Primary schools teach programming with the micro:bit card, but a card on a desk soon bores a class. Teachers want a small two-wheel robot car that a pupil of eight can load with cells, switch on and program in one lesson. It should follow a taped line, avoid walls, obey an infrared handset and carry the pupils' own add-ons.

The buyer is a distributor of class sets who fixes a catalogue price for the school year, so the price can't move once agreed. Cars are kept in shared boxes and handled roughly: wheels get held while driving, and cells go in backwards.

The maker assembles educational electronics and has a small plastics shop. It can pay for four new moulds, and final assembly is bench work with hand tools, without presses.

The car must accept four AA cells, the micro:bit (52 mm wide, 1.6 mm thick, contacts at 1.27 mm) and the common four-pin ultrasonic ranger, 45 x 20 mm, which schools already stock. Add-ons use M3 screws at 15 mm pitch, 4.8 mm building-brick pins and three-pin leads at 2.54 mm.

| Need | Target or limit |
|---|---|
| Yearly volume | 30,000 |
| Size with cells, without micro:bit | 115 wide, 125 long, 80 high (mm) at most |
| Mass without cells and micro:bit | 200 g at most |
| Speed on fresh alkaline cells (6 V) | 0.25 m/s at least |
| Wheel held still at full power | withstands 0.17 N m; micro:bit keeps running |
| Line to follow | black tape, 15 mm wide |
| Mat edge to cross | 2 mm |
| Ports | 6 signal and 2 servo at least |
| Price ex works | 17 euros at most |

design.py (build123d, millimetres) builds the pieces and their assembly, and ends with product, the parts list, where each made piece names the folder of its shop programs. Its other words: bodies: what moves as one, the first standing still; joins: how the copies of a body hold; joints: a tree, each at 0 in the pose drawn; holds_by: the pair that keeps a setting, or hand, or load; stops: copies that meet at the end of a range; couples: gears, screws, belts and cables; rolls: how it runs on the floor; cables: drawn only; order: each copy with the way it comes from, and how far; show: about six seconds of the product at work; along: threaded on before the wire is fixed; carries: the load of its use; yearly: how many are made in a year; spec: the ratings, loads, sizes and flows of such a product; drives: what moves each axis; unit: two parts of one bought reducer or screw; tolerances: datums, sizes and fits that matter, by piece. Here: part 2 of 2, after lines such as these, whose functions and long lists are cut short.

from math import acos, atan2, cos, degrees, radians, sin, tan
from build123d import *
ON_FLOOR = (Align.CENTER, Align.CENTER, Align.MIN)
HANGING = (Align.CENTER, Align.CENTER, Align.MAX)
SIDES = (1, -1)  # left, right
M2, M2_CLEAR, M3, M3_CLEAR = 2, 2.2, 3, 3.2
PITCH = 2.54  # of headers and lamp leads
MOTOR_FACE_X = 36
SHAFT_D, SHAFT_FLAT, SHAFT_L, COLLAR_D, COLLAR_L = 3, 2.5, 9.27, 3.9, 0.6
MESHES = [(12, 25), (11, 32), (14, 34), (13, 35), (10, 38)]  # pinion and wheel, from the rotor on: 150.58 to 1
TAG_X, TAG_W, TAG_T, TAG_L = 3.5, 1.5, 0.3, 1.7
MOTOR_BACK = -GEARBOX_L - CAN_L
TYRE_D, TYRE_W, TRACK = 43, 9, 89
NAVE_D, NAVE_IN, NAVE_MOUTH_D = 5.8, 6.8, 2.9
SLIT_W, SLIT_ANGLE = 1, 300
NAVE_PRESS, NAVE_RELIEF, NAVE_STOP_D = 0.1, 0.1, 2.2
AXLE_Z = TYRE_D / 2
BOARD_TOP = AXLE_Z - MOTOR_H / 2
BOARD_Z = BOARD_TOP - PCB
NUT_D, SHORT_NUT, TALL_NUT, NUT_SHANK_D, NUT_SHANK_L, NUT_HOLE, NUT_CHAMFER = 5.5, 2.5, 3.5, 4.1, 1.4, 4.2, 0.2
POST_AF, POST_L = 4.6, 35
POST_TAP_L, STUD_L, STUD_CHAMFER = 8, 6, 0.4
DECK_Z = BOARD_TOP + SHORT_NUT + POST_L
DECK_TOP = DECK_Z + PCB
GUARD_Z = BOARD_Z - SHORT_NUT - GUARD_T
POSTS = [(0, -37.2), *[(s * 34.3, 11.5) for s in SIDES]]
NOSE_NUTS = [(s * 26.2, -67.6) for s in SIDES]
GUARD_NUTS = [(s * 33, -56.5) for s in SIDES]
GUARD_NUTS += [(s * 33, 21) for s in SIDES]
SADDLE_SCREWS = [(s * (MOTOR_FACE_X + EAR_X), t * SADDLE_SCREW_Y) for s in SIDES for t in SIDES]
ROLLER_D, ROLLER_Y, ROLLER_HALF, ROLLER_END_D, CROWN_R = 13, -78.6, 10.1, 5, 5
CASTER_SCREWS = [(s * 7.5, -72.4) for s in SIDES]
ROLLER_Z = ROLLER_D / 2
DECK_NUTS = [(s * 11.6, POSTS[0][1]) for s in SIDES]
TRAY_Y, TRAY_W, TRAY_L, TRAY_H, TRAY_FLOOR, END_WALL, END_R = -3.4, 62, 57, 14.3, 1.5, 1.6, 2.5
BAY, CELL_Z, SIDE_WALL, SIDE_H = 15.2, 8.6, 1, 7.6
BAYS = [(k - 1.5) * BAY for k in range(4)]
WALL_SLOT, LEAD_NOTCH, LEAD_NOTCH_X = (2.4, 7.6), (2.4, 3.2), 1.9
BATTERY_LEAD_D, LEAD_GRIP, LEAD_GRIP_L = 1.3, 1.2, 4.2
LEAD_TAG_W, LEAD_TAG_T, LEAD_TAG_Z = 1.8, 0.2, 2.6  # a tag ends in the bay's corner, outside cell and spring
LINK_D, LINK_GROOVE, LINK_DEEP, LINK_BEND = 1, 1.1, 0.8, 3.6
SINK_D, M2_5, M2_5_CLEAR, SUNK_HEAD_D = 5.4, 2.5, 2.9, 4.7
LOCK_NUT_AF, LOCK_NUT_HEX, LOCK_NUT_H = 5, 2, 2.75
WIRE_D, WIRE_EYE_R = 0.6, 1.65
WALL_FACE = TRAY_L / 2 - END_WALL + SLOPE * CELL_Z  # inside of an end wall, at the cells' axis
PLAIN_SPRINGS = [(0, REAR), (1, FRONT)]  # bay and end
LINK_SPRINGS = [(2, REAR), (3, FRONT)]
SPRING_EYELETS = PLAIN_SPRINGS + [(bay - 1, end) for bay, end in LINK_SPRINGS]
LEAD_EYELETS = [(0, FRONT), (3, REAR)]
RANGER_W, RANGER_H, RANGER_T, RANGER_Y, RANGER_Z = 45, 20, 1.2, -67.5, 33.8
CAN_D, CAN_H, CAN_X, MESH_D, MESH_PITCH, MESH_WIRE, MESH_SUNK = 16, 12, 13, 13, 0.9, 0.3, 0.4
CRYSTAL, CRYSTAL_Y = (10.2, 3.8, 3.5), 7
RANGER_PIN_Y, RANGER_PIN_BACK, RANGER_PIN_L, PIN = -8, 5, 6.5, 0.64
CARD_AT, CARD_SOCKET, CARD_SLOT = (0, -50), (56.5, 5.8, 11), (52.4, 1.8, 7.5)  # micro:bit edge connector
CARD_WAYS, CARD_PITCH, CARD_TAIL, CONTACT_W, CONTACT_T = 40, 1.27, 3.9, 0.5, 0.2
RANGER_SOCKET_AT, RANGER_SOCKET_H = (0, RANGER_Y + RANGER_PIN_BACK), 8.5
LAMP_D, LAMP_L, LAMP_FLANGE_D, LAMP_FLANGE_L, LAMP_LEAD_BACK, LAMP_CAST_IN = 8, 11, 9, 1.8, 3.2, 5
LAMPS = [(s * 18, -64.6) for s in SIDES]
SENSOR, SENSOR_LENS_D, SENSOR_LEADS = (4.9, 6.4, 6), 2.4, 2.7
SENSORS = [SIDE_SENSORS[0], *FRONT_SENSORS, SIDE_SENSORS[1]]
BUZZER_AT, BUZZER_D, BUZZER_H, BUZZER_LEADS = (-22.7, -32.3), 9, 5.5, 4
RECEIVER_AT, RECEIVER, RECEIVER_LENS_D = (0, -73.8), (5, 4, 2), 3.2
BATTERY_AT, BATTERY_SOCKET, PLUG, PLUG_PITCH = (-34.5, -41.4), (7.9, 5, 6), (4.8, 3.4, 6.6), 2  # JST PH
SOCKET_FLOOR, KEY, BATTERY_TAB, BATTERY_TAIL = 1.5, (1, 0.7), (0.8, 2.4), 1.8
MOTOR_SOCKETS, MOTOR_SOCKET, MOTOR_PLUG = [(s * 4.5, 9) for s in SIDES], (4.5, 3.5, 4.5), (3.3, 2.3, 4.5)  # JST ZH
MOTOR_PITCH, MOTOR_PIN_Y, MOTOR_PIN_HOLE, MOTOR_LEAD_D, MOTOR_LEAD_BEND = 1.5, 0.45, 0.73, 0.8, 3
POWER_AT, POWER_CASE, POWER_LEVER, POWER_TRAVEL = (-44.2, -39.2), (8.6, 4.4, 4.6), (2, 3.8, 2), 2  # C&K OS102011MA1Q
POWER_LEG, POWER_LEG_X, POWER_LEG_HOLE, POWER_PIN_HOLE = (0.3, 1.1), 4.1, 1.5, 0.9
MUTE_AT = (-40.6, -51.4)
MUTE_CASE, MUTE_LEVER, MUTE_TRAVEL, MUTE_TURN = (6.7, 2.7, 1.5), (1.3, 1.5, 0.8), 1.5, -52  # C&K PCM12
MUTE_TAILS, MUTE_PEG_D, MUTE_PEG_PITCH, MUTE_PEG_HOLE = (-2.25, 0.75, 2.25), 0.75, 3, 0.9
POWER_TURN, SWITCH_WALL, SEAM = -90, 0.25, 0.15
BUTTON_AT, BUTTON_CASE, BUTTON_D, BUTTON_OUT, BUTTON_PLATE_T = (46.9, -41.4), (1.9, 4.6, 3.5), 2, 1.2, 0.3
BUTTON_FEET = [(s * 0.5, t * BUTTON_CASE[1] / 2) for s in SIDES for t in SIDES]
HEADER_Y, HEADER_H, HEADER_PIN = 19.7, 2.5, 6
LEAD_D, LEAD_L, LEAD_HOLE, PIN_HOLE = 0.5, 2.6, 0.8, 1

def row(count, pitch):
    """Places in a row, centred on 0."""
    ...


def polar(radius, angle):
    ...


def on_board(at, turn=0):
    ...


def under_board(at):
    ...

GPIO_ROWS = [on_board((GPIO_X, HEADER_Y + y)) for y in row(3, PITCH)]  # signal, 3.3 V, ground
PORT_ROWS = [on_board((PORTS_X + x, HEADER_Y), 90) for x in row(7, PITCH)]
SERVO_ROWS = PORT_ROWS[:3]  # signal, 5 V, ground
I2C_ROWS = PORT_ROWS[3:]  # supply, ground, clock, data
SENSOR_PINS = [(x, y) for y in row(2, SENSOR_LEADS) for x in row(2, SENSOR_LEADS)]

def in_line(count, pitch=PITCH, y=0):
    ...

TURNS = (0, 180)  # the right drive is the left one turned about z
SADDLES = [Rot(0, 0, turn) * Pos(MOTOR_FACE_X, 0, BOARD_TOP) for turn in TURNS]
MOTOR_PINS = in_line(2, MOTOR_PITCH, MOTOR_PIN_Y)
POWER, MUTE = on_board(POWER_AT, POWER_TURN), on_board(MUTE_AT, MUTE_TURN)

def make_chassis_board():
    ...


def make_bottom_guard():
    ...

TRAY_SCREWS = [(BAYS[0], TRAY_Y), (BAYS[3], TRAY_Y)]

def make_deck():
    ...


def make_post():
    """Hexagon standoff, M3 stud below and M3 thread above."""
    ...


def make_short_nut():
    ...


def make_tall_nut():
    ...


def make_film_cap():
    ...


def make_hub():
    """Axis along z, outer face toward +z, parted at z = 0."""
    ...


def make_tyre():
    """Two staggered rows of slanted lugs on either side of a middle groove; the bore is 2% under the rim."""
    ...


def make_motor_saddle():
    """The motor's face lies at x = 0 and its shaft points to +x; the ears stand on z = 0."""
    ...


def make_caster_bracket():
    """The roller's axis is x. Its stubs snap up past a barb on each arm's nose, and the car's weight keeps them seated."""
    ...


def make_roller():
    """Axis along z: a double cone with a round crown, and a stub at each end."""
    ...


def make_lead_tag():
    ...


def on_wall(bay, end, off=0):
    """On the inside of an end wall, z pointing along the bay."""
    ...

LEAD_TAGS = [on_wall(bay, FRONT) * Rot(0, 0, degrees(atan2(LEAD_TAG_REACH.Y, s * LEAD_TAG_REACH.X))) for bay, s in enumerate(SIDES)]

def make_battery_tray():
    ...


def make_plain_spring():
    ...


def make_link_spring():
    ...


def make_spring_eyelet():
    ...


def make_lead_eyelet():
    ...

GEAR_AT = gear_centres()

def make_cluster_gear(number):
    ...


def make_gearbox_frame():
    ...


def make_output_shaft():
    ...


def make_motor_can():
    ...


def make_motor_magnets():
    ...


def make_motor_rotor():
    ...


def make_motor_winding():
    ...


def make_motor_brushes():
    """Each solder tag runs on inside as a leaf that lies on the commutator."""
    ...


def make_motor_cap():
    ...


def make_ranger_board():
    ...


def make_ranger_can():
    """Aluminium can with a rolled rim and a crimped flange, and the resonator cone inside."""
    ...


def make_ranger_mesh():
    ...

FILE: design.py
def make_ranger_crystal():
    with BuildPart() as crystal:
        with BuildSketch():
            SlotOverall(*CRYSTAL[:2])
        extrude(amount=CRYSTAL[2])
        fillet(crystal.edges().group_by(Axis.Z)[-1], 0.3)
        with BuildSketch():
            SlotOverall(CRYSTAL[0] + 0.8, CRYSTAL[1] + 0.8)
        extrude(amount=0.5)
    return crystal.part


def make_ranger_chips():
    """Three chips and the header's bar on the back"""
    with BuildPart() as chips:
        with Locations(*[(x, 1, -RANGER_T) for x in row(3, CAN_X + 2)]):
            Box(3.9, 8.7, 1.5, align=HANGING)
        with Locations((0, RANGER_PIN_Y, -RANGER_T)):
            Box(4 * PITCH, HEADER_H, HEADER_H - 0.2, align=HANGING)
        with Locations(*[(x, RANGER_PIN_Y, -RANGER_T) for x in row(4, PITCH)]):
            Box(PIN, PIN, HEADER_H, align=HANGING, mode=Mode.SUBTRACT)
    return chips.part


def make_ranger_pins():
    with BuildPart() as pins:
        with Locations(*[(x, RANGER_PIN_Y, 1) for x in row(4, PITCH)]):
            Box(PIN, PIN, 1 + RANGER_PIN_BACK + PIN / 2, align=HANGING)
            with Locations((0, 0, -1 - RANGER_PIN_BACK)):
                Box(PIN, RANGER_PIN_L, PIN, align=(Align.CENTER, Align.MAX, Align.CENTER))
    return pins.part


# ---------------------------------------------------------------- bought parts on the chassis (the board's face is z = 0)

def leads(places):
    with BuildPart() as wires:
        with Locations(*places):
            Cylinder(LEAD_D / 2, LEAD_L, align=HANGING)
    return wires.part


def make_card_contacts():
    """Two rows of leaves in the slot, with their solder tails."""
    root, tip = CARD_SLOT[1] / 2, CARD_SOCKET[2] - 2
    with BuildPart() as leaf:
        with BuildSketch(Plane.YZ):
            Polygon((root, 0), (CARD_TAIL, 0), (CARD_TAIL, CONTACT_T), (root + CONTACT_T, CONTACT_T), (root + CONTACT_T, tip), (root, tip), (root - 0.3, tip - 1.5), (root, tip - 4), align=None)
        extrude(amount=CONTACT_W / 2, both=True)
        mirror(about=Plane.XZ)
    with BuildPart() as contacts:
        with Locations(*in_line(CARD_WAYS, CARD_PITCH)):
            add(leaf.part)
    return contacts.part


def make_card_socket():
    with BuildPart() as socket:
        with BuildSketch():
            RectangleRounded(*CARD_SOCKET[:2], 1.8)
        extrude(amount=CARD_SOCKET[2])
        with Locations((0, 0, CARD_SOCKET[2])):
            Box(*CARD_SLOT, align=HANGING, mode=Mode.SUBTRACT)
        chamfer(socket.faces().sort_by(Axis.Z)[-1].inner_wires()[0].edges(), 0.4)
        span = CARD_WAYS * CARD_PITCH
        Box(span, CARD_SOCKET[1], CONTACT_T, align=ON_FLOOR, mode=Mode.SUBTRACT)
        with Locations(*[(0, s * (CARD_SLOT[1] + CONTACT_T) / 2) for s in SIDES]):
            Box(span, CONTACT_T, CARD_SOCKET[2] - 2, align=ON_FLOOR, mode=Mode.SUBTRACT)
    return socket.part


def make_ranger_socket():
    with BuildPart() as socket:
        Box(4 * PITCH, HEADER_H, RANGER_SOCKET_H, align=ON_FLOOR)
        with Locations(*[(x, 0, RANGER_SOCKET_H) for x in row(4, PITCH)]):
            Box(PIN - 0.02, PIN - 0.02, RANGER_PIN_L, align=HANGING, mode=Mode.SUBTRACT)  # the springs grip the pins
        chamfer([e for w in socket.faces().sort_by(Axis.Z)[-1].inner_wires() for e in w.edges()], 0.4)
        add(leads(in_line(4)))
    return socket.part


def make_headlamp():
    """Lies on the board and shines to -y."""
    with BuildPart() as lamp:
        with Locations(Location((0, -LAMP_LEAD_BACK, LAMP_FLANGE_D / 2), (90, 0, 0))):
            Cylinder(LAMP_FLANGE_D / 2, LAMP_FLANGE_L, align=ON_FLOOR)
            Cylinder(LAMP_D / 2, LAMP_L - LAMP_D / 2, align=ON_FLOOR)
            with Locations((0, 0, LAMP_L - LAMP_D / 2)):
                Sphere(LAMP_D / 2)
        add(make_headlamp_leads(), mode=Mode.SUBTRACT)
    return lamp.part


def make_headlamp_leads():
    with BuildPart() as wires:
        for x in row(2, PITCH):
            with BuildLine() as path:
                FilletPolyline((x, -LAMP_LEAD_BACK - LAMP_CAST_IN, LAMP_FLANGE_D / 2), (x, 0, LAMP_FLANGE_D / 2), (x, 0, -LEAD_L), radius=1)
            with BuildSketch(Plane(path.line @ 0, z_dir=path.line % 0)):
                Circle(LEAD_D / 2)
            sweep()
            with Locations(path.line @ 0):  # anvil and post, which the resin is cast round
                Box(3 * LEAD_D, 2 * LEAD_D, 2 * LEAD_D)
    return wires.part


def make_line_sensor():
    """An infrared lamp and a phototransistor side by side in a shield."""
    with BuildPart() as sensor:
        Box(*SENSOR, align=ON_FLOOR)
        with Locations(*[(0, y, SENSOR[2]) for y in row(2, SENSOR[1] / 2)]):
            Hole(SENSOR_LENS_D / 2 + 0.1, SENSOR_LENS_D / 2)
            with Locations((0, 0, -SENSOR_LENS_D / 2)):
                Sphere(SENSOR_LENS_D / 2)
    return sensor.part


def make_sensor_leads():
    return leads(SENSOR_PINS)


def make_buzzer():
    with BuildPart() as buzzer:
        Cylinder(BUZZER_D / 2, BUZZER_H, align=ON_FLOOR)
        fillet(buzzer.edges().sort_by(Axis.Z)[-1], 0.3)
        with Locations((0, 0, BUZZER_H)):
            Hole(0.8, 2)
        add(leads(in_line(2, BUZZER_LEADS)))
    return buzzer.part


def make_ir_receiver():
    with BuildPart() as receiver:
        Box(*RECEIVER, align=ON_FLOOR)
        with Locations((0, 0, RECEIVER[2])):
            Sphere(RECEIVER_LENS_D / 2)
    return receiver.part


def make_receiver_leads():
    with BuildPart() as tails:
        with GridLocations(RECEIVER[0] + 0.7, PITCH, 2, 2):
            Box(0.7, 0.6, 0.8, align=ON_FLOOR)
    return tails.part


def wire_socket(case, plug):
    """Upright housing with a keyway toward -y; the plug is a light push in it."""
    with BuildPart() as socket:
        Box(*case, align=ON_FLOOR)
        with Locations((0, 0, case[2])):
            Box(plug[0] - 0.02, plug[1] - 0.02, case[2] - SOCKET_FLOOR, align=HANGING, mode=Mode.SUBTRACT)
        chamfer(socket.faces().sort_by(Axis.Z)[-1].inner_wires()[0].edges(), 0.3)
        with Locations((0, -plug[1] / 2, case[2])):
            Box(KEY[0] + 0.2, KEY[1] + 0.1, case[2] - SOCKET_FLOOR, align=HANGING, mode=Mode.SUBTRACT)
    return socket.part


def wire_plug(size, pitch):
    with BuildPart() as plug:
        Box(*size, align=ON_FLOOR)
        with Locations((0, -size[1] / 2)):
            Box(*KEY, size[2], align=ON_FLOOR)
        with Locations((0, 0, size[2])):
            Box(size[0] + 1, size[1] + 1, 0.8, align=HANGING)
            with Locations(*in_line(2, pitch)):
                Box(0.75 * pitch, 1.1 * pitch, 2, align=HANGING, mode=Mode.SUBTRACT)
    return plug.part


def make_battery_socket():
    with BuildPart() as socket:
        add(wire_socket(BATTERY_SOCKET, PLUG))
        with Locations(*in_line(2, BATTERY_SOCKET[0])):  # recesses for the solder tabs
            Box(2 * BATTERY_TAB[0], BATTERY_TAB[1], BATTERY_SOCKET[2], align=ON_FLOOR, mode=Mode.SUBTRACT)
        with Locations(*in_line(2, PLUG[0] - 1.6, -BATTERY_SOCKET[1] / 2)):  # slots for the plug's friction bumps
            Box(1, 1, BATTERY_SOCKET[2] - 1.5, align=ON_FLOOR, mode=Mode.SUBTRACT)
    return socket.part


def make_battery_tabs():
    """The two tabs that anchor the socket, and its contacts' tails."""
    with BuildPart() as tabs:
        for turn in TURNS:
            with Locations(Rot(0, 0, turn) * Pos(BATTERY_SOCKET[0] / 2 - BATTERY_TAB[0], 0)):
                Box(CONTACT_T, BATTERY_TAB[1], BATTERY_SOCKET[2] - 2, align=(Align.MIN, Align.CENTER, Align.MIN))
                Box(*BATTERY_TAB, CONTACT_T, align=(Align.MIN, Align.CENTER, Align.MIN))
        with Locations(*in_line(2, PLUG_PITCH, BATTERY_SOCKET[1] / 2)):
            Box(LEAD_D, BATTERY_TAIL, LEAD_D, align=(Align.CENTER, Align.MIN, Align.MIN))
    return tabs.part


def make_battery_plug():
    return wire_plug(PLUG, PLUG_PITCH)


def make_motor_socket():
    with BuildPart() as socket:
        add([wire_socket(MOTOR_SOCKET, MOTOR_PLUG), leads(MOTOR_PINS)])
    return socket.part


def make_motor_plug():
    return wire_plug(MOTOR_PLUG, MOTOR_PITCH)


def switch_case(case, lever, travel):
    """Slides along x; the lever comes out toward -y."""
    with BuildPart() as part:
        Box(*case, align=ON_FLOOR)
        fillet(part.edges().filter_by(Axis.X).group_by(Axis.Z)[-1], SWITCH_WALL)
        with Locations((0, 0, case[2] / 2)):
            Box(case[0] - 2 * SWITCH_WALL, case[1] - 2 * SWITCH_WALL, case[2] - 2 * SWITCH_WALL, mode=Mode.SUBTRACT)
            Box(lever[0] + travel, case[1], lever[2] + 0.1, align=(Align.CENTER, Align.MAX, Align.CENTER), mode=Mode.SUBTRACT)
    return part.part


def switch_slider(case, lever, travel):
    with BuildPart() as part:
        with Locations((-travel / 2, 0, case[2] / 2)):
            Box(case[0] - travel - 4 * SWITCH_WALL, case[1] - 2 * SWITCH_WALL - 0.1, case[2] - 2 * SWITCH_WALL - 0.1)
            Box(lever[0], case[1] / 2 + lever[1], lever[2], align=(Align.CENTER, Align.MAX, Align.CENTER))
            with Locations((0, -case[1] / 2 - lever[1])):  # nick for a fingernail
                Box(lever[0] / 3, lever[0] / 3, lever[2], rotation=(0, 0, 45), mode=Mode.SUBTRACT)
    return part.part


def make_power_switch():
    length, depth, height = POWER_CASE
    with BuildPart() as switch:
        add([switch_case(POWER_CASE, POWER_LEVER, POWER_TRAVEL), leads(in_line(3, POWER_TRAVEL))])
        with Locations(*in_line(2, 2 * POWER_LEG_X)):  # the frame's legs take the thumb's push
            Box(*POWER_LEG, LEAD_L, align=HANGING)
        with BuildSketch(Plane.XZ.offset(-depth / 2)):  # seam between the frame and the back plate, and the plate's tongue
            Rectangle(length - 4 * SEAM, height - 2 * SEAM, align=(Align.CENTER, Align.MIN))
            Rectangle(length - 6 * SEAM, height - 3 * SEAM, align=(Align.CENTER, Align.MIN), mode=Mode.SUBTRACT)
            with Locations((0, height)):
                Rectangle(POWER_TRAVEL, 5 * SEAM, align=(Align.CENTER, Align.MAX))
        extrude(amount=SEAM, mode=Mode.SUBTRACT)
    return switch.part


def make_power_slider():
    return switch_slider(POWER_CASE, POWER_LEVER, POWER_TRAVEL)


def make_mute_switch():
    with BuildPart() as switch:
        add(switch_case(MUTE_CASE, MUTE_LEVER, MUTE_TRAVEL))
        with Locations(*[(x, MUTE_CASE[1] / 2) for x in MUTE_TAILS]):
            Box(0.4, 2, 0.2, align=ON_FLOOR)
        with GridLocations(MUTE_CASE[0], MUTE_CASE[1] - 0.5, 2, 2):  # the shell's four solder tabs
            Box(1.2, 0.5, 0.2, align=ON_FLOOR)
        with Locations(*in_line(2, MUTE_PEG_PITCH)):
            Cylinder(MUTE_PEG_D / 2, 0.5, align=HANGING)
    return switch.part


def make_mute_slider():
    return switch_slider(MUTE_CASE, MUTE_LEVER, MUTE_TRAVEL)


def make_button_case():
    with BuildPart() as case:
        with Locations((-BUTTON_PLATE_T / 2, 0)):
            Box(BUTTON_CASE[0] - BUTTON_PLATE_T, *BUTTON_CASE[1:], align=ON_FLOOR)
        fillet(case.edges().filter_by(Axis.X).group_by(Axis.Z)[-1], SWITCH_WALL)
        with Locations(*BUTTON_FEET):
            Box(0.3, 1.6, 0.2, align=ON_FLOOR)
        with Locations(Location((0, 0, BUTTON_CASE[2] / 2), (0, 90, 0))):
            Cylinder(BUTTON_D / 2, BUTTON_CASE[0], align=ON_FLOOR, mode=Mode.SUBTRACT)
    return case.part


def make_button_plate():
    with BuildPart() as plate:
        with BuildSketch(Plane.YZ.offset(BUTTON_CASE[0] / 2)):
            with Locations((0, BUTTON_CASE[2] / 2)):
                RectangleRounded(*BUTTON_CASE[1:], SWITCH_WALL)
                Circle(BUTTON_D / 2, mode=Mode.SUBTRACT)
                with GridLocations(BUTTON_CASE[1] - 1.2, BUTTON_CASE[2] - 1.2, 2, 2):  # where it is staked
                    Circle(0.3, mode=Mode.SUBTRACT)
        extrude(amount=-BUTTON_PLATE_T)
    return plate.part


def make_button_key():
    with BuildPart() as key:
        with Locations(Location((0, 0, BUTTON_CASE[2] / 2), (0, 90, 0))):
            Cylinder(BUTTON_D / 2, BUTTON_CASE[0] / 2 + BUTTON_OUT, align=ON_FLOOR)
        fillet(key.edges().filter_by(GeomType.CIRCLE).sort_by(Axis.X)[-1], 0.3)
    return key.part


def make_header_strip(ways):
    with BuildPart() as strip:
        with BuildSketch():
            with Locations(*in_line(ways)):
                RectangleRounded(PITCH + 0.1, HEADER_H, 0.5)
                Rectangle(PIN, PIN, mode=Mode.SUBTRACT)
        extrude(amount=HEADER_H)
    return strip.part


def make_header_pins(ways):
    with BuildPart() as pins:
        with Locations(*[(x, 0, -LEAD_L) for x in row(ways, PITCH)]):
            Box(PIN, PIN, LEAD_L + HEADER_H + HEADER_PIN, align=ON_FLOOR)
    return pins.part


# ---------------------------------------------------------------- screws and nuts (the shank points to -z)

def cross_recess(top, across, deep):
    with BuildPart() as recess:
        with Locations((0, 0, top)):
            Box(across, across / 4, deep, align=HANGING)
            Box(across / 4, across, deep, align=HANGING)
            Cone(across / 6, across / 2, deep, align=HANGING, mode=Mode.INTERSECT)
    return recess.part


def make_pan_screw(d, length, head_d, head_h):
    with BuildPart() as screw:
        Cylinder(head_d / 2, head_h, align=ON_FLOOR)
        fillet(screw.edges().sort_by(Axis.Z)[-1], head_h / 2)
        Cylinder(d / 2, length, align=HANGING)
        chamfer(screw.edges().sort_by(Axis.Z)[0], 0.12 * d)
        add(cross_recess(head_h, d, 0.7 * head_h), mode=Mode.SUBTRACT)
    return screw.part


def make_sunk_screw(d, length):
    with BuildPart() as screw:
        Cone(d / 2, SUNK_HEAD_D / 2, (SUNK_HEAD_D - d) / 2, align=HANGING)
        Cylinder(d / 2, length, align=HANGING)
        chamfer(screw.edges().sort_by(Axis.Z)[0], 0.12 * d)
        add(cross_recess(0, 1.1 * d, 0.5 * d), mode=Mode.SUBTRACT)
    return screw.part


def make_lock_nut():
    """ISO 10511 M2.5, with the collar that holds its nylon ring."""
    with BuildPart() as nut:
        with BuildSketch():
            RegularPolygon(LOCK_NUT_AF / 2, 6, major_radius=False)
        extrude(amount=LOCK_NUT_HEX)
        Cylinder(LOCK_NUT_AF / 2 - 0.15, LOCK_NUT_H, align=ON_FLOOR)
        chamfer(nut.edges().sort_by(Axis.Z)[-1], 0.35)
        Hole(M2_5 / 2)
    return nut.part


# ---------------------------------------------------------------- places

MOTORS = [Rot(0, 0, turn) * Location(Plane((MOTOR_FACE_X, 0, AXLE_Z), x_dir=(0, 1, 0), z_dir=(1, 0, 0))) for turn in TURNS]
OUTPUTS = [motor * Rot(0, 0, 360 / MESHES[-1][1]) for motor in MOTORS]
HUBS = [output * Pos(0, 0, TRACK / 2 - MOTOR_FACE_X) for output in OUTPUTS]
RANGER = Location((0, RANGER_Y, RANGER_Z), (90, 0, 0))
ROLLER = Pos(0, ROLLER_Y, ROLLER_Z)
TRAY = Pos(0, TRAY_Y, DECK_TOP)
PLUG_Z = BOARD_TOP + SOCKET_FLOOR
SUNK_Z = DECK_TOP + TRAY_FLOOR - (SINK_D - SUNK_HEAD_D) / 2

if __name__ == "__main__":
    post, short_nut, tall_nut, film_cap = make_post(), make_short_nut(), make_tall_nut(), make_film_cap()
    hub, tyre, saddle = make_hub(), make_tyre(), make_motor_saddle()
    motor_socket, motor_plug, lead_tag = make_motor_socket(), make_motor_plug(), make_lead_tag()
    plain_spring, link_spring, spring_eyelet, lead_eyelet = make_plain_spring(), make_link_spring(), make_spring_eyelet(), make_lead_eyelet()
    frame, output, can, magnets = make_gearbox_frame(), make_output_shaft(), make_motor_can(), make_motor_magnets()
    rotor, winding, brushes, cap = make_motor_rotor(), make_motor_winding(), make_motor_brushes(), make_motor_cap()
    gears = {number: make_cluster_gear(number) for number in (1, 2, 3, 4)}
    ranger_can, ranger_mesh = make_ranger_can(), make_ranger_mesh()
    lamp, lamp_leads, sensor, sensor_leads = make_headlamp(), make_headlamp_leads(), make_line_sensor(), make_sensor_leads()
    long_strip, long_pins, short_strip, short_pins = make_header_strip(7), make_header_pins(7), make_header_strip(3), make_header_pins(3)
    m3_screw, m2_screw, sunk_screw = make_pan_screw(M3, 6, 5.6, 2.4), make_pan_screw(M2, 8, 3.5, 1.6), make_sunk_screw(M2_5, 8)
    caster_screw, lock_nut = make_pan_screw(M3, 8, 5.6, 2.4), make_lock_nut()
    assembly = Compound(children=[
        Location((0, 0, BOARD_Z)) * make_chassis_board(),  # Chassis board-1
        Location((0, 0, GUARD_Z)) * make_bottom_guard(),  # Bottom guard-1
        Location((0, 0, DECK_Z)) * make_deck(),  # Deck-1
        *[on_board(at) * short_nut for at in POSTS],  # Short nut
        *[under_board(at) * short_nut for at in GUARD_NUTS],  # Short nut
        *[on_board(at) * tall_nut for at in NOSE_NUTS],  # Tall nut
        *[Location((*at, DECK_TOP)) * tall_nut for at in DECK_NUTS],  # Tall nut
        *[Location((*at, DECK_TOP + TALL_NUT)) * film_cap for at in DECK_NUTS],  # Film cap
        *[Location((*at, BOARD_TOP + SHORT_NUT), (0, 0, 10)) * post for at in POSTS],  # Post
        *[Location((*at, DECK_TOP)) * m3_screw for at in POSTS],  # Deck screw
        *[Location((*at, GUARD_Z), (0, 180, 0)) * m3_screw for at in GUARD_NUTS],  # Guard screw
        *[place * frame for place in MOTORS],  # Gearbox frame
        *[place * output for place in OUTPUTS],  # Output shaft
        *[place * Pos(GEAR_AT[1]) * gears[1] for place in MOTORS],  # First gear
        *[place * Pos(GEAR_AT[2]) * gears[2] for place in MOTORS],  # Second gear
        *[place * Pos(GEAR_AT[3]) * gears[3] for place in MOTORS],  # Third gear
        *[place * Pos(GEAR_AT[4]) * gears[4] for place in MOTORS],  # Fourth gear
        *[place * can for place in MOTORS],  # Motor can
        *[place * magnets for place in MOTORS],  # Motor magnets
        *[place * rotor for place in MOTORS],  # Motor rotor
        *[place * winding for place in MOTORS],  # Motor winding
        *[place * brushes for place in MOTORS],  # Motor brushes
        *[place * cap for place in MOTORS],  # Motor cap
        *[place * saddle for place in SADDLES],  # Motor saddle
        *[under_board(at) * m2_screw for at in SADDLE_SCREWS],  # Saddle screw
        *[on_board(at) * motor_socket for at in MOTOR_SOCKETS],  # Motor socket
        *[Location((*at, PLUG_Z)) * motor_plug for at in MOTOR_SOCKETS],  # Motor plug
        *[place * hub for place in HUBS],  # Hub
        *[Pos(-k * TRACK, 0, 0) * HUBS[0] * tyre for k in (0, 1)],  # Tyre
        ROLLER * make_caster_bracket(),  # Caster bracket-1
        ROLLER * Rot(0, 90, 0) * make_roller(),  # Roller-1
        *[on_board(at) * caster_screw for at in CASTER_SCREWS],  # Caster screw
        TRAY * make_battery_tray(),  # Battery tray-1
        *[TRAY * on_wall(*at, WIRE_D / 2) * plain_spring for at in PLAIN_SPRINGS],  # Plain spring
        *[TRAY * on_wall(*at, WIRE_D / 2) * link_spring for at in LINK_SPRINGS],  # Link spring
        *[TRAY * on_wall(*at, WIRE_D) * spring_eyelet for at in SPRING_EYELETS],  # Spring eyelet
        *[TRAY * on_wall(*at) * lead_eyelet for at in LEAD_EYELETS],  # Lead eyelet
        *[TRAY * place * lead_tag for place in LEAD_TAGS],  # Lead tag
        *[Location((*at, SUNK_Z)) * sunk_screw for at in TRAY_SCREWS],  # Tray screw
        *[Location((*at, DECK_Z), (0, 180, 0)) * lock_nut for at in TRAY_SCREWS],  # Tray nut
        RANGER * make_ranger_board(),  # Ranger board-1
        *[RANGER * Pos(s * CAN_X, 0) * ranger_can for s in SIDES],  # Ranger can
        *[RANGER * Pos(s * CAN_X, 0) * ranger_mesh for s in SIDES],  # Ranger mesh
        RANGER * Pos(0, CRYSTAL_Y) * make_ranger_crystal(),  # Ranger crystal-1
        RANGER * make_ranger_chips(),  # Ranger chips-1
        RANGER * make_ranger_pins(),  # Ranger pins-1
        on_board(RANGER_SOCKET_AT) * make_ranger_socket(),  # Ranger socket-1
        on_board(CARD_AT) * make_card_socket(),  # Card socket-1
        on_board(CARD_AT) * make_card_contacts(),  # Card contacts-1
        *[on_board(at) * lamp for at in LAMPS],  # Headlamp
        *[on_board(at) * lamp_leads for at in LAMPS],  # Headlamp leads
        *[under_board(at) * sensor for at in SENSORS],  # Line sensor
        *[under_board(at) * sensor_leads for at in SENSORS],  # Sensor leads
        on_board(BUZZER_AT) * make_buzzer(),  # Buzzer-1
        on_board(RECEIVER_AT) * make_ir_receiver(),  # IR receiver-1
        on_board(RECEIVER_AT) * make_receiver_leads(),  # Receiver leads-1
        on_board(BATTERY_AT) * make_battery_socket(),  # Battery socket-1
        on_board(BATTERY_AT) * make_battery_tabs(),  # Battery tabs-1
        Location((*BATTERY_AT, PLUG_Z)) * make_battery_plug(),  # Battery plug-1
        POWER * make_power_switch(),  # Power switch-1
        POWER * make_power_slider(),  # Power slider-1
        MUTE * make_mute_switch(),  # Mute switch-1
        MUTE * make_mute_slider(),  # Mute slider-1
        on_board(BUTTON_AT) * make_button_case(),  # Button case-1
        on_board(BUTTON_AT) * make_button_plate(),  # Button plate-1
        on_board(BUTTON_AT) * make_button_key(),  # Button key-1
        GPIO_ROWS[0] * long_strip,  # Long green strip-1
        GPIO_ROWS[1] * long_strip,  # Long red strip-1
        GPIO_ROWS[2] * long_strip,  # Long black strip-1
        *[place * long_pins for place in GPIO_ROWS],  # Long strip pins
        *[place * short_strip for place in (SERVO_ROWS[0], I2C_ROWS[3])],  # Green strip
        *[place * short_strip for place in (SERVO_ROWS[1], I2C_ROWS[0])],  # Red strip
        *[place * short_strip for place in (SERVO_ROWS[2], I2C_ROWS[1])],  # Black strip
        I2C_ROWS[2] * short_strip,  # Blue strip-1
        *[place * short_pins for place in PORT_ROWS],  # Strip pins
    ])


def made(folder, material, finish, **more):
    return {"folder": folder, "material": material, "finish": finish, **more}


def bought(name, material, finish, grams, **more):
    return {"bought": name, "material": material, "finish": finish, "grams": grams, **more}


def unit(name, parts, **more):
    """The parts of one bought unit: piece, material, finish, grams."""
    return {piece: bought(name, *data, **more) for piece, *data in parts}


def copies(name, count, first=1):
    return [f"{name}-{k}" for k in range(first, first + count)]


def thread(male, d, pitch, start, end):
    return {"male": male, "d": d, "pitch": pitch, "from": [0, 0, start], "to": [0, 0, end]}


def put(names, way, travel):
    return {"put": names, "from": way, "travel": travel}


def lead(d, colour, points):
    """A wire on the chassis through points, each with the way it runs there."""
    return {"d": d, "finish": f"{colour} plastic", "through": [["chassis", list(at), list(way)] for at, way in points]}


UP, DOWN, AHEAD = [0, 0, 1], [0, 0, -1], [0, -1, 0]
GEARS = ["First gear", "Second gear", "Third gear", "Fourth gear"]
TRAIN = ["Motor rotor", *GEARS, "Output shaft"]
MOTOR_PARTS = [*TRAIN, "Gearbox frame", "Motor can", "Motor magnets", "Motor winding", "Motor brushes", "Motor cap"]

RANGER_PARTS = ["Ranger board-1", *copies("Ranger can", 2), *copies("Ranger mesh", 2), "Ranger crystal-1", "Ranger chips-1", "Ranger pins-1"]
STRIPS = ["Long green strip-1", "Long red strip-1", "Long black strip-1", "Green strip-1", "Red strip-1", "Black strip-1", "Red strip-2", "Black strip-2", "Blue strip-1", "Green strip-2"]
STRIP_PINS = copies("Long strip pins", 3) + copies("Strip pins", 7)
ON_TOP = [["Card contacts-1", "Card socket-1"], ["Receiver leads-1", "IR receiver-1"], ["Battery tabs-1", "Battery socket-1"], ["Mute switch-1", "Mute slider-1"],
          ["Button case-1", "Button plate-1", "Button key-1"], ["Power switch-1", "Power slider-1"], ["Buzzer-1"], ["Ranger socket-1"], ["Motor socket-1"], ["Motor socket-2"],
          *[[f"Headlamp leads-{k}", f"Headlamp-{k}"] for k in (1, 2)], *map(list, zip(STRIP_PINS, STRIPS))]
UNDERNEATH = [[f"Sensor leads-{k}", f"Line sensor-{k}"] for k in range(1, 6)]
DRIVES = [("left", 1, 1), ("right", 2, -1)]  # name, copy, side
HOLDER = "battery holder 4 x AA with stops against reversed cells, 62 x 57 x 14, leads, 6 V"
HOLDER_PARTS = ["Battery tray-1", *copies("Plain spring", 2), *copies("Link spring", 2), *copies("Spring eyelet", 4), *copies("Lead eyelet", 2), *copies("Lead tag", 2)]
SWITCHES = [("power", "Power", POWER_AT, POWER_TURN, POWER_TRAVEL), ("mute", "Mute", MUTE_AT, MUTE_TURN, MUTE_TRAVEL)]
WHEEL_RPM, STALL_TORQUE = 133, 0.17


def train_joints(side):
    return [f"{side} {name.lower()}" for name in TRAIN[:-1]] + [f"{side} wheel"]


def battery_lead(s, colour):
    """From its tag down through notch and deck, in a slack loop behind the front post to the plug."""
    notch = (-BAY + s * LEAD_NOTCH_X, TRAY_Y - WALL_FACE + BATTERY_LEAD_D / 2)
    x, y, z = BATTERY_AT[0] - s * PLUG_PITCH / 2, BATTERY_AT[1], PLUG_Z + PLUG[2]
    beside = 0.7 * s
    return lead(BATTERY_LEAD_D, colour, [
        ((*notch, DECK_TOP + LEAD_TAG_Z), DOWN), ((*notch, DECK_Z), DOWN), ((-6, -20 - beside, DECK_Z - 6), (1, 0.7, -0.1)), ((12, -13 + beside, DECK_Z - 9), (1, 0, -0.3)),
        ((20 + beside, -19, 41), (0, -1, -0.5)), ((12, -24.6 + beside, 37.6 - beside), (-1, 0, -0.2)), ((-14, -24.8 + beside, 35 - beside), (-1, -0.15, -0.1)),
        ((-29.4 - beside, -33.8 + beside, 33), (-0.6, -1, -0.4)), ((x, y, z + 1), DOWN), ((x, y, z - 2), DOWN)])


def motor_lead(s, t):
    """From a tag of the motor on side s in a slack arch to its plug; left and right have the same lead and plug."""
    tag = (s * (MOTOR_FACE_X + MOTOR_BACK - TAG_L), t * TAG_X, AXLE_Z)
    socket = MOTOR_SOCKETS[SIDES.index(s)]
    x, y, z = socket[0] + s * t * MOTOR_PITCH / 2, socket[1], PLUG_Z + MOTOR_PLUG[2]
    rise = (tag[0] - s * MOTOR_LEAD_BEND, tag[1], AXLE_Z + MOTOR_LEAD_BEND)
    return lead(MOTOR_LEAD_D, "red" if s == t else "black", [
        (tag, (-s, 0, 0)), (rise, UP), (((rise[0] + x) / 2, (rise[1] + y) / 2, rise[2] + (y - rise[1]) / 2), (x - rise[0], y - rise[1], 0)), ((x, y, rise[2]), DOWN), ((x, y, z - 2), DOWN)])


def link_lead():
    """Puts the two outer bays in series; it lies in its groove in the tray's rear wall"""
    x, y, z = BAYS[-1], TRAY_Y + TRAY_L / 2 - LINK_DEEP + LINK_D / 2, DECK_TOP + LINK_GROOVE / 2
    half = [((x, y + 0.4, DECK_TOP + CELL_Z - 1.5), DOWN), ((x, y, z + LINK_BEND), DOWN), ((x - LINK_BEND, y, z), (-1, 0, 0))]
    return lead(LINK_D, "black", half + [((-a, b, c), (u, v, -w)) for (a, b, c), (u, v, w) in reversed(half)])


product = {
    "name": "Two-wheel micro:bit robot car",
    "yearly": 30000,
    "pieces": {
        "Chassis board": made("chassis_board", "FR4", "black plastic"),
        "Deck": made("deck", "FR4", "black plastic"),
        "Bottom guard": made("bottom_guard", "acrylic", "#d4d7d4 plastic"),  # frosted sheet
        "Hub": made("hub", "acetal (POM)", "#f2f2ec plastic"),
        "Tyre": made("tyre", "rubber NR", "black rubber"),
        "Motor saddle": made("motor_saddle", "ABS", "black plastic"),
        "Caster bracket": made("caster_bracket", "PA6", "#f4f4f0 plastic"),
        "Roller": made("roller", "acetal (POM)", "#f4f4f0 plastic"),
        "Post": bought("male-female hexagon standoff M3 x 35 + 6, 4.6 across flats, brass", "brass", "brass", 5.3,
                       threads=[thread(True, M3, 0.5, 0, -STUD_L), thread(False, M3, 0.5, POST_L, POST_L - POST_TAP_L)]),
        "Short nut": bought("surface-mount solder nut M3 x 2.5, tinned, on tape", "brass", "tin", 0.43, threads=[thread(False, M3, 0.5, SHORT_NUT, -NUT_SHANK_L)]),
        "Tall nut": bought("surface-mount solder nut M3 x 3.5, tinned, on tape", "brass", "tin", 0.57, threads=[thread(False, M3, 0.5, TALL_NUT, -NUT_SHANK_L)]),
        "Film cap": bought("self-adhesive polyimide dot 5.5", "polyimide", "#b8480e plastic", 0.01),
        "Deck screw": {"bought": "ISO7045 M3x6", "finish": "nickel"},
        "Guard screw": {"bought": "ISO7045 M3x6", "finish": "nickel"},
        "Caster screw": bought("thread-forming screw for plastics 3 x 8, pan head, cross recess", "steel", "nickel", 0.75, threads=[thread(True, M3, -1.34, 0, -8)]),
        "Saddle screw": bought("thread-forming screw for plastics 2 x 8, pan head, cross recess", "steel", "blackened steel", 0.25, threads=[thread(True, M2, -0.89, 0, -8)]),
        "Tray screw": bought("countersunk screw ISO 7046 M2.5x8, cross recess", "steel", "nickel", 0.3, threads=[thread(True, M2_5, 0.45, -1.5, -8)]),
        "Tray nut": {"bought": "ISO10511 M2.5"},  # run down only snug, 0.05 N m or 9 MPa on the tray's floor: the nylon ring keeps it on
        **unit(HOLDER, [("Battery tray", "PP", "black plastic", 8), ("Spring eyelet", "brass", "brass", 0.15), ("Lead eyelet", "brass", "brass", 0.15), ("Lead tag", "brass", "brass", 0.05)]),
        **unit(HOLDER, [("Plain spring", "spring steel", "nickel", 0.29), ("Link spring", "spring steel", "nickel", 0.31)], flexible=True),
        **unit("micro metal gear motor N20 with 150:1 spur gearbox, 6 V, 133 rpm, 0.7 A stalled", [
            ("Gearbox frame", "brass", "brass", 2.3), ("Output shaft", "steel", "steel", 0.8), *[(gear, "steel", "steel", grams) for gear, grams in zip(GEARS, (0.1, 0.18, 0.19, 0.2))],
            ("Motor can", "steel", "zinc steel", 2.4), ("Motor magnets", "ferrite", "dark grey paint", 1.1), ("Motor rotor", "steel", "steel", 1.5),
            ("Motor winding", "copper", "copper", 0.6), ("Motor brushes", "phosphor bronze", "tin", 0.04), ("Motor cap", "PA6", "black plastic", 0.2)]),
        **unit("ultrasonic ranger module HC-SR04, 5 V 15 mA", [
            ("Ranger board", "FR4", "#1f4288 plastic", 2.2), ("Ranger can", "aluminium", "aluminium", 2.2), ("Ranger mesh", "steel", "black paint", 0.1),
            ("Ranger crystal", "steel", "nickel", 0.5), ("Ranger chips", "epoxy", "black plastic", 0.8), ("Ranger pins", "brass", "tin", 0.17)]),
        **unit("micro:bit edge connector, 2 x 40 contacts, 1.27 mm pitch, upright", [("Card socket", "PBT", "#26282b plastic", 4), ("Card contacts", "phosphor bronze", "tin", 1)]),
        **unit("pin socket 1x4, 2.54 mm pitch, 8.5 mm high", [("Ranger socket", "PBT", "black plastic", 0.3)]),
        **unit("LED 8 mm, red, 2 V 20 mA", [("Headlamp", "epoxy", "#b3101c plastic", 0.6), ("Headlamp leads", "steel", "tin", 0.03)]),
        **unit("reflective infrared sensor ITR20001", [("Line sensor", "epoxy", "black plastic", 0.25), ("Sensor leads", "steel", "tin", 0.015)]),
        **unit("magnetic buzzer 9 x 5.5, 3 V, 42 ohm", [("Buzzer", "PPO", "black plastic", 0.7)]),
        **unit("infrared receiver IRM-H638T, 38 kHz", [("IR receiver", "epoxy", "black plastic", 0.1), ("Receiver leads", "copper", "tin", 0.01)]),
        **unit("JST PH socket B2B-PH-SM4, 2 poles, 2 A", [("Battery socket", "PA6", "#e6dcb8 plastic", 0.22), ("Battery tabs", "brass", "tin", 0.045)]),
        **unit("JST PH plug PHR-2, 2 poles, 2 A", [("Battery plug", "PA6", "white plastic", 0.15)]),
        **unit("JST ZH socket B2B-ZR, 2 poles, 1 A", [("Motor socket", "PA6", "white plastic", 0.09)]),
        **unit("JST ZH plug ZHR-2, 2 poles, 1 A", [("Motor plug", "PA6", "white plastic", 0.05)]),
        **unit("slide switch OS102011MA1Q, SPDT, angled, 12 V 0.1 A", [("Power switch", "steel", "nickel", 0.4), ("Power slider", "PA6", "black plastic", 0.1)]),
        **unit("slide switch PCM12, SPDT, angled, 6 V 0.3 A", [("Mute switch", "steel", "nickel", 0.08), ("Mute slider", "PA6", "black plastic", 0.02)]),
        **unit("tact switch, side push, 4.6 x 3.5, 50 mA", [
            ("Button case", "steel", "nickel", 0.07), ("Button plate", "PA6", "#e6dcb8 plastic", 0.01), ("Button key", "PA6", "#e6dcb8 plastic", 0.02)]),
        **unit("coloured header strip, 7 ways at 2.54", [
            *[(f"Long {colour} strip", "PBT", f"{colour} plastic", 0.15) for colour in ("green", "red", "black")], ("Long strip pins", "brass", "gold", 0.27)]),
        **unit("coloured header strip, 3 ways at 2.54", [
            *[(f"{colour.title()} strip", "PBT", f"{colour} plastic", 0.06) for colour in ("green", "red", "black", "blue")], ("Strip pins", "brass", "gold", 0.12)]),
    },
    "bodies": {
        "chassis": ["Chassis board-1"],
        **{f"{side} wheel": [f"Output shaft-{k}", f"Hub-{k}", f"Tyre-{k}"] for side, k, _ in DRIVES},
        **{f"{side} motor rotor": [f"Motor rotor-{k}", f"Motor winding-{k}"] for side, k, _ in DRIVES},
        **{f"{side} {gear.lower()}": [f"{gear}-{k}"] for side, k, _ in DRIVES for gear in GEARS},
        "roller": ["Roller-1"],
        **{f"{name} slider": [f"{piece} slider-1"] for name, piece, *_ in SWITCHES},
    },
    "joins": [
        *[[name, "Chassis board-1", "solder"] for name in copies("Short nut", 7) + copies("Tall nut", 2) + [parts[0] for parts in ON_TOP + UNDERNEATH]],
        *[[name, "Deck-1", "solder"] for name in copies("Tall nut", 2, 3)],
        *[[film, nut, "glue"] for film, nut in zip(copies("Film cap", 2), copies("Tall nut", 2, 3))],
        *[[f"Hub-{k}", f"Output shaft-{k}", "press"] for k in (1, 2)],
        *[[f"Hub-{k}", f"Tyre-{k}", "press"] for k in (1, 2)],  # stretched over the bead
        ["Roller-1", "Caster bracket-1", "snap"],
        *[[strip, pins, "press"] for strip, pins in zip(STRIPS, STRIP_PINS)],  # sold so, with barbs on the pins
        ["Ranger pins-1", "Ranger socket-1", "press"],  # plugged in and held by contact springs
        *[[f"{name} plug-{k}", f"{name} socket-{k}", "press"] for name, k in (("Battery", 1), ("Motor", 1), ("Motor", 2))],
    ],
    "joints": [
        *[{"name": name, "type": "hinge", "on": "chassis", "moves": name, "at": list((MOTORS[k - 1] * Pos(at)).position), "axis": [1, 0, 0]}
          for side, k, _ in DRIVES for name, at in reversed(list(zip(train_joints(side), GEAR_AT)))],
        {"name": "caster", "type": "hinge", "on": "chassis", "moves": "roller", "at": [0, ROLLER_Y, ROLLER_Z], "axis": [1, 0, 0]},
        *[{"name": name, "type": "slide", "on": "chassis", "moves": f"{name} slider", "at": [*at, BOARD_TOP], "axis": [*polar(1, turn), 0], "range": [0, travel],
           "holds_by": [f"{piece} slider-1", f"{piece} switch-1"]} for name, piece, at, turn, travel in SWITCHES],
    ],
    "stops": [{"joint": name, "at": end, "between": [f"{piece} slider-1", f"{piece} switch-1"]} for name, piece, _, _, travel in SWITCHES for end in (0, travel)],
    "couples": [{"follows": train_joints(side)[n], "drive": train_joints(side)[n + 1], "ratio": -large / small, "between": [f"{TRAIN[n]}-{k}", f"{TRAIN[n + 1]}-{k}"], "unit": True}
                for side, k, _ in DRIVES for n, (small, large) in reversed(list(enumerate(MESHES)))],
    "drives": [{"joint": f"{side} wheel", "by": [f"Motor can-{k}", f"Motor rotor-{k}"], "rated": 0.04, "peak": STALL_TORQUE, "speed": 6 * WHEEL_RPM} for side, k, _ in DRIVES],
    "rolls": {"along": AHEAD, "wheels": [["left wheel", "Tyre-1"], ["right wheel", "Tyre-2"], ["caster", "Roller-1"]]},
    # Supply: 4 AA cells, 4.8 to 6 V -> battery lead (26 AWG) and PH plug, 2 A -> resettable 2 A fuse -> two 4 A transistors back to back -> VBAT.
    # The transistors block reversed cells and switch the car; the power switch carries only their gates' 0.6 mA.
    # VBAT feeds two branches, 0.25 A and 1.6 A (1.72 at the limit's tolerance), so the supply never passes 2 A:
    # - 3.3 V, 0.25 A, from a low-drop regulator: controller, five line sensors, headlamps, receiver, buzzer, seven signal ports, two I2C ports,
    #   and through a diode the micro:bit (card socket), which therefore can't feed the car from its USB. Motors and servos can't pull this rail down.
    # - VMOT, held to 1.6 A by an electronic fuse: two H-bridges of 0.85 A, each by a ZH plug (1 A) and two leads to its motor (0.7 A stalled, 0.15 running),
    #   and a step-up and a step-down stage that make 5 V, 1 A (1.03 to 1.29 A from VMOT, which leaves both motors their running current).
    # 5 V: ranger (its socket, 0.015 A), four underlights behind a level shifter (0.24 A), and 0.75 A for one I2C port and three servo ports
    #   (three 9 g servos running, or one stalled). If more stalls at once, VMOT sags at its limit and the 3.3 V rail stays up.
    # There is no brake, encoder or stop button: the power switch cuts the drives.
    "cables": [
        battery_lead(-1, "red"),
        battery_lead(1, "black"),
        link_lead(),
        *[motor_lead(s, t) for s in SIDES for t in SIDES],
    ],
    "order": [
        {"put": ["Chassis board-1"]},
        put(copies("Short nut", 4, 4), DOWN, 10),
        put(copies("Short nut", 3) + copies("Tall nut", 2), UP, 10),
        *[put(parts, UP, 20) for parts in ON_TOP],
        *[put(parts, DOWN, 15) for parts in UNDERNEATH],
        *[step for side, k, _ in DRIVES for step in (
            {"group": f"{side} drive", "steps": [{"put": [f"Motor saddle-{k}"]}, put([f"{name}-{k}" for name in MOTOR_PARTS], DOWN, 25)]},
            put([f"@{side} drive"], UP, 25),
            put(copies("Saddle screw", 2, 2 * k - 1), DOWN, 15),
            put([f"Motor plug-{k}"], UP, 10))],
        put(["Caster bracket-1"], DOWN, 20),
        put(copies("Caster screw", 2), UP, 15),
        put(copies("Post", 3), UP, 15),
        put(["Bottom guard-1"], DOWN, 20),
        put(copies("Guard screw", 4), DOWN, 15),
        put(["Roller-1"], DOWN, 20),
        *[step for side, k, s in DRIVES for step in (
            {"group": f"{side} wheel", "steps": [{"put": [f"Hub-{k}"]}, put([f"Tyre-{k}"], [s, 0, 0], 15)]},
            put([f"@{side} wheel"], [s, 0, 0], 25))],
        {"group": "deck", "steps": [{"put": ["Deck-1"]}, put(copies("Tall nut", 2, 3), UP, 10), put(copies("Film cap", 2), UP, 10), put(HOLDER_PARTS, UP, 20),
                                    put(copies("Tray screw", 2), UP, 25), put(copies("Tray nut", 2), DOWN, 10)]},
        put(["@deck"], UP, 30),
        put(copies("Deck screw", 3), UP, 25),
        put(["Battery plug-1"], UP, 12),
        put(RANGER_PARTS, UP, 20),
    ],
    "show": [
        {"move": {"power": POWER_TRAVEL}, "seconds": 0.5},
        {"light": True, "seconds": 0.5},
        {"move": {"roll": 200}, "seconds": 2.5},
        {"move": {"roll": 0}, "seconds": 2.5},
    ],
    "carries": [{"on": ["Battery tray-1"], "newtons": 1}],  # four cells
    "tolerances": {"Hub": {"features": [{"at": [*polar(NAVE_RELIEF, SLIT_ANGLE), -NAVE_IN / 2], "d": SHAFT_D - NAVE_PRESS, "size": [-0.05, 0.02]}]}},  # the bore sets the wheel's grip
    "spec": {"grams": 170,
             "volts": 6, "loads": [{"joint": f"{side} wheel", "newton_metres": STALL_TORQUE} for side, *_ in DRIVES]},
}
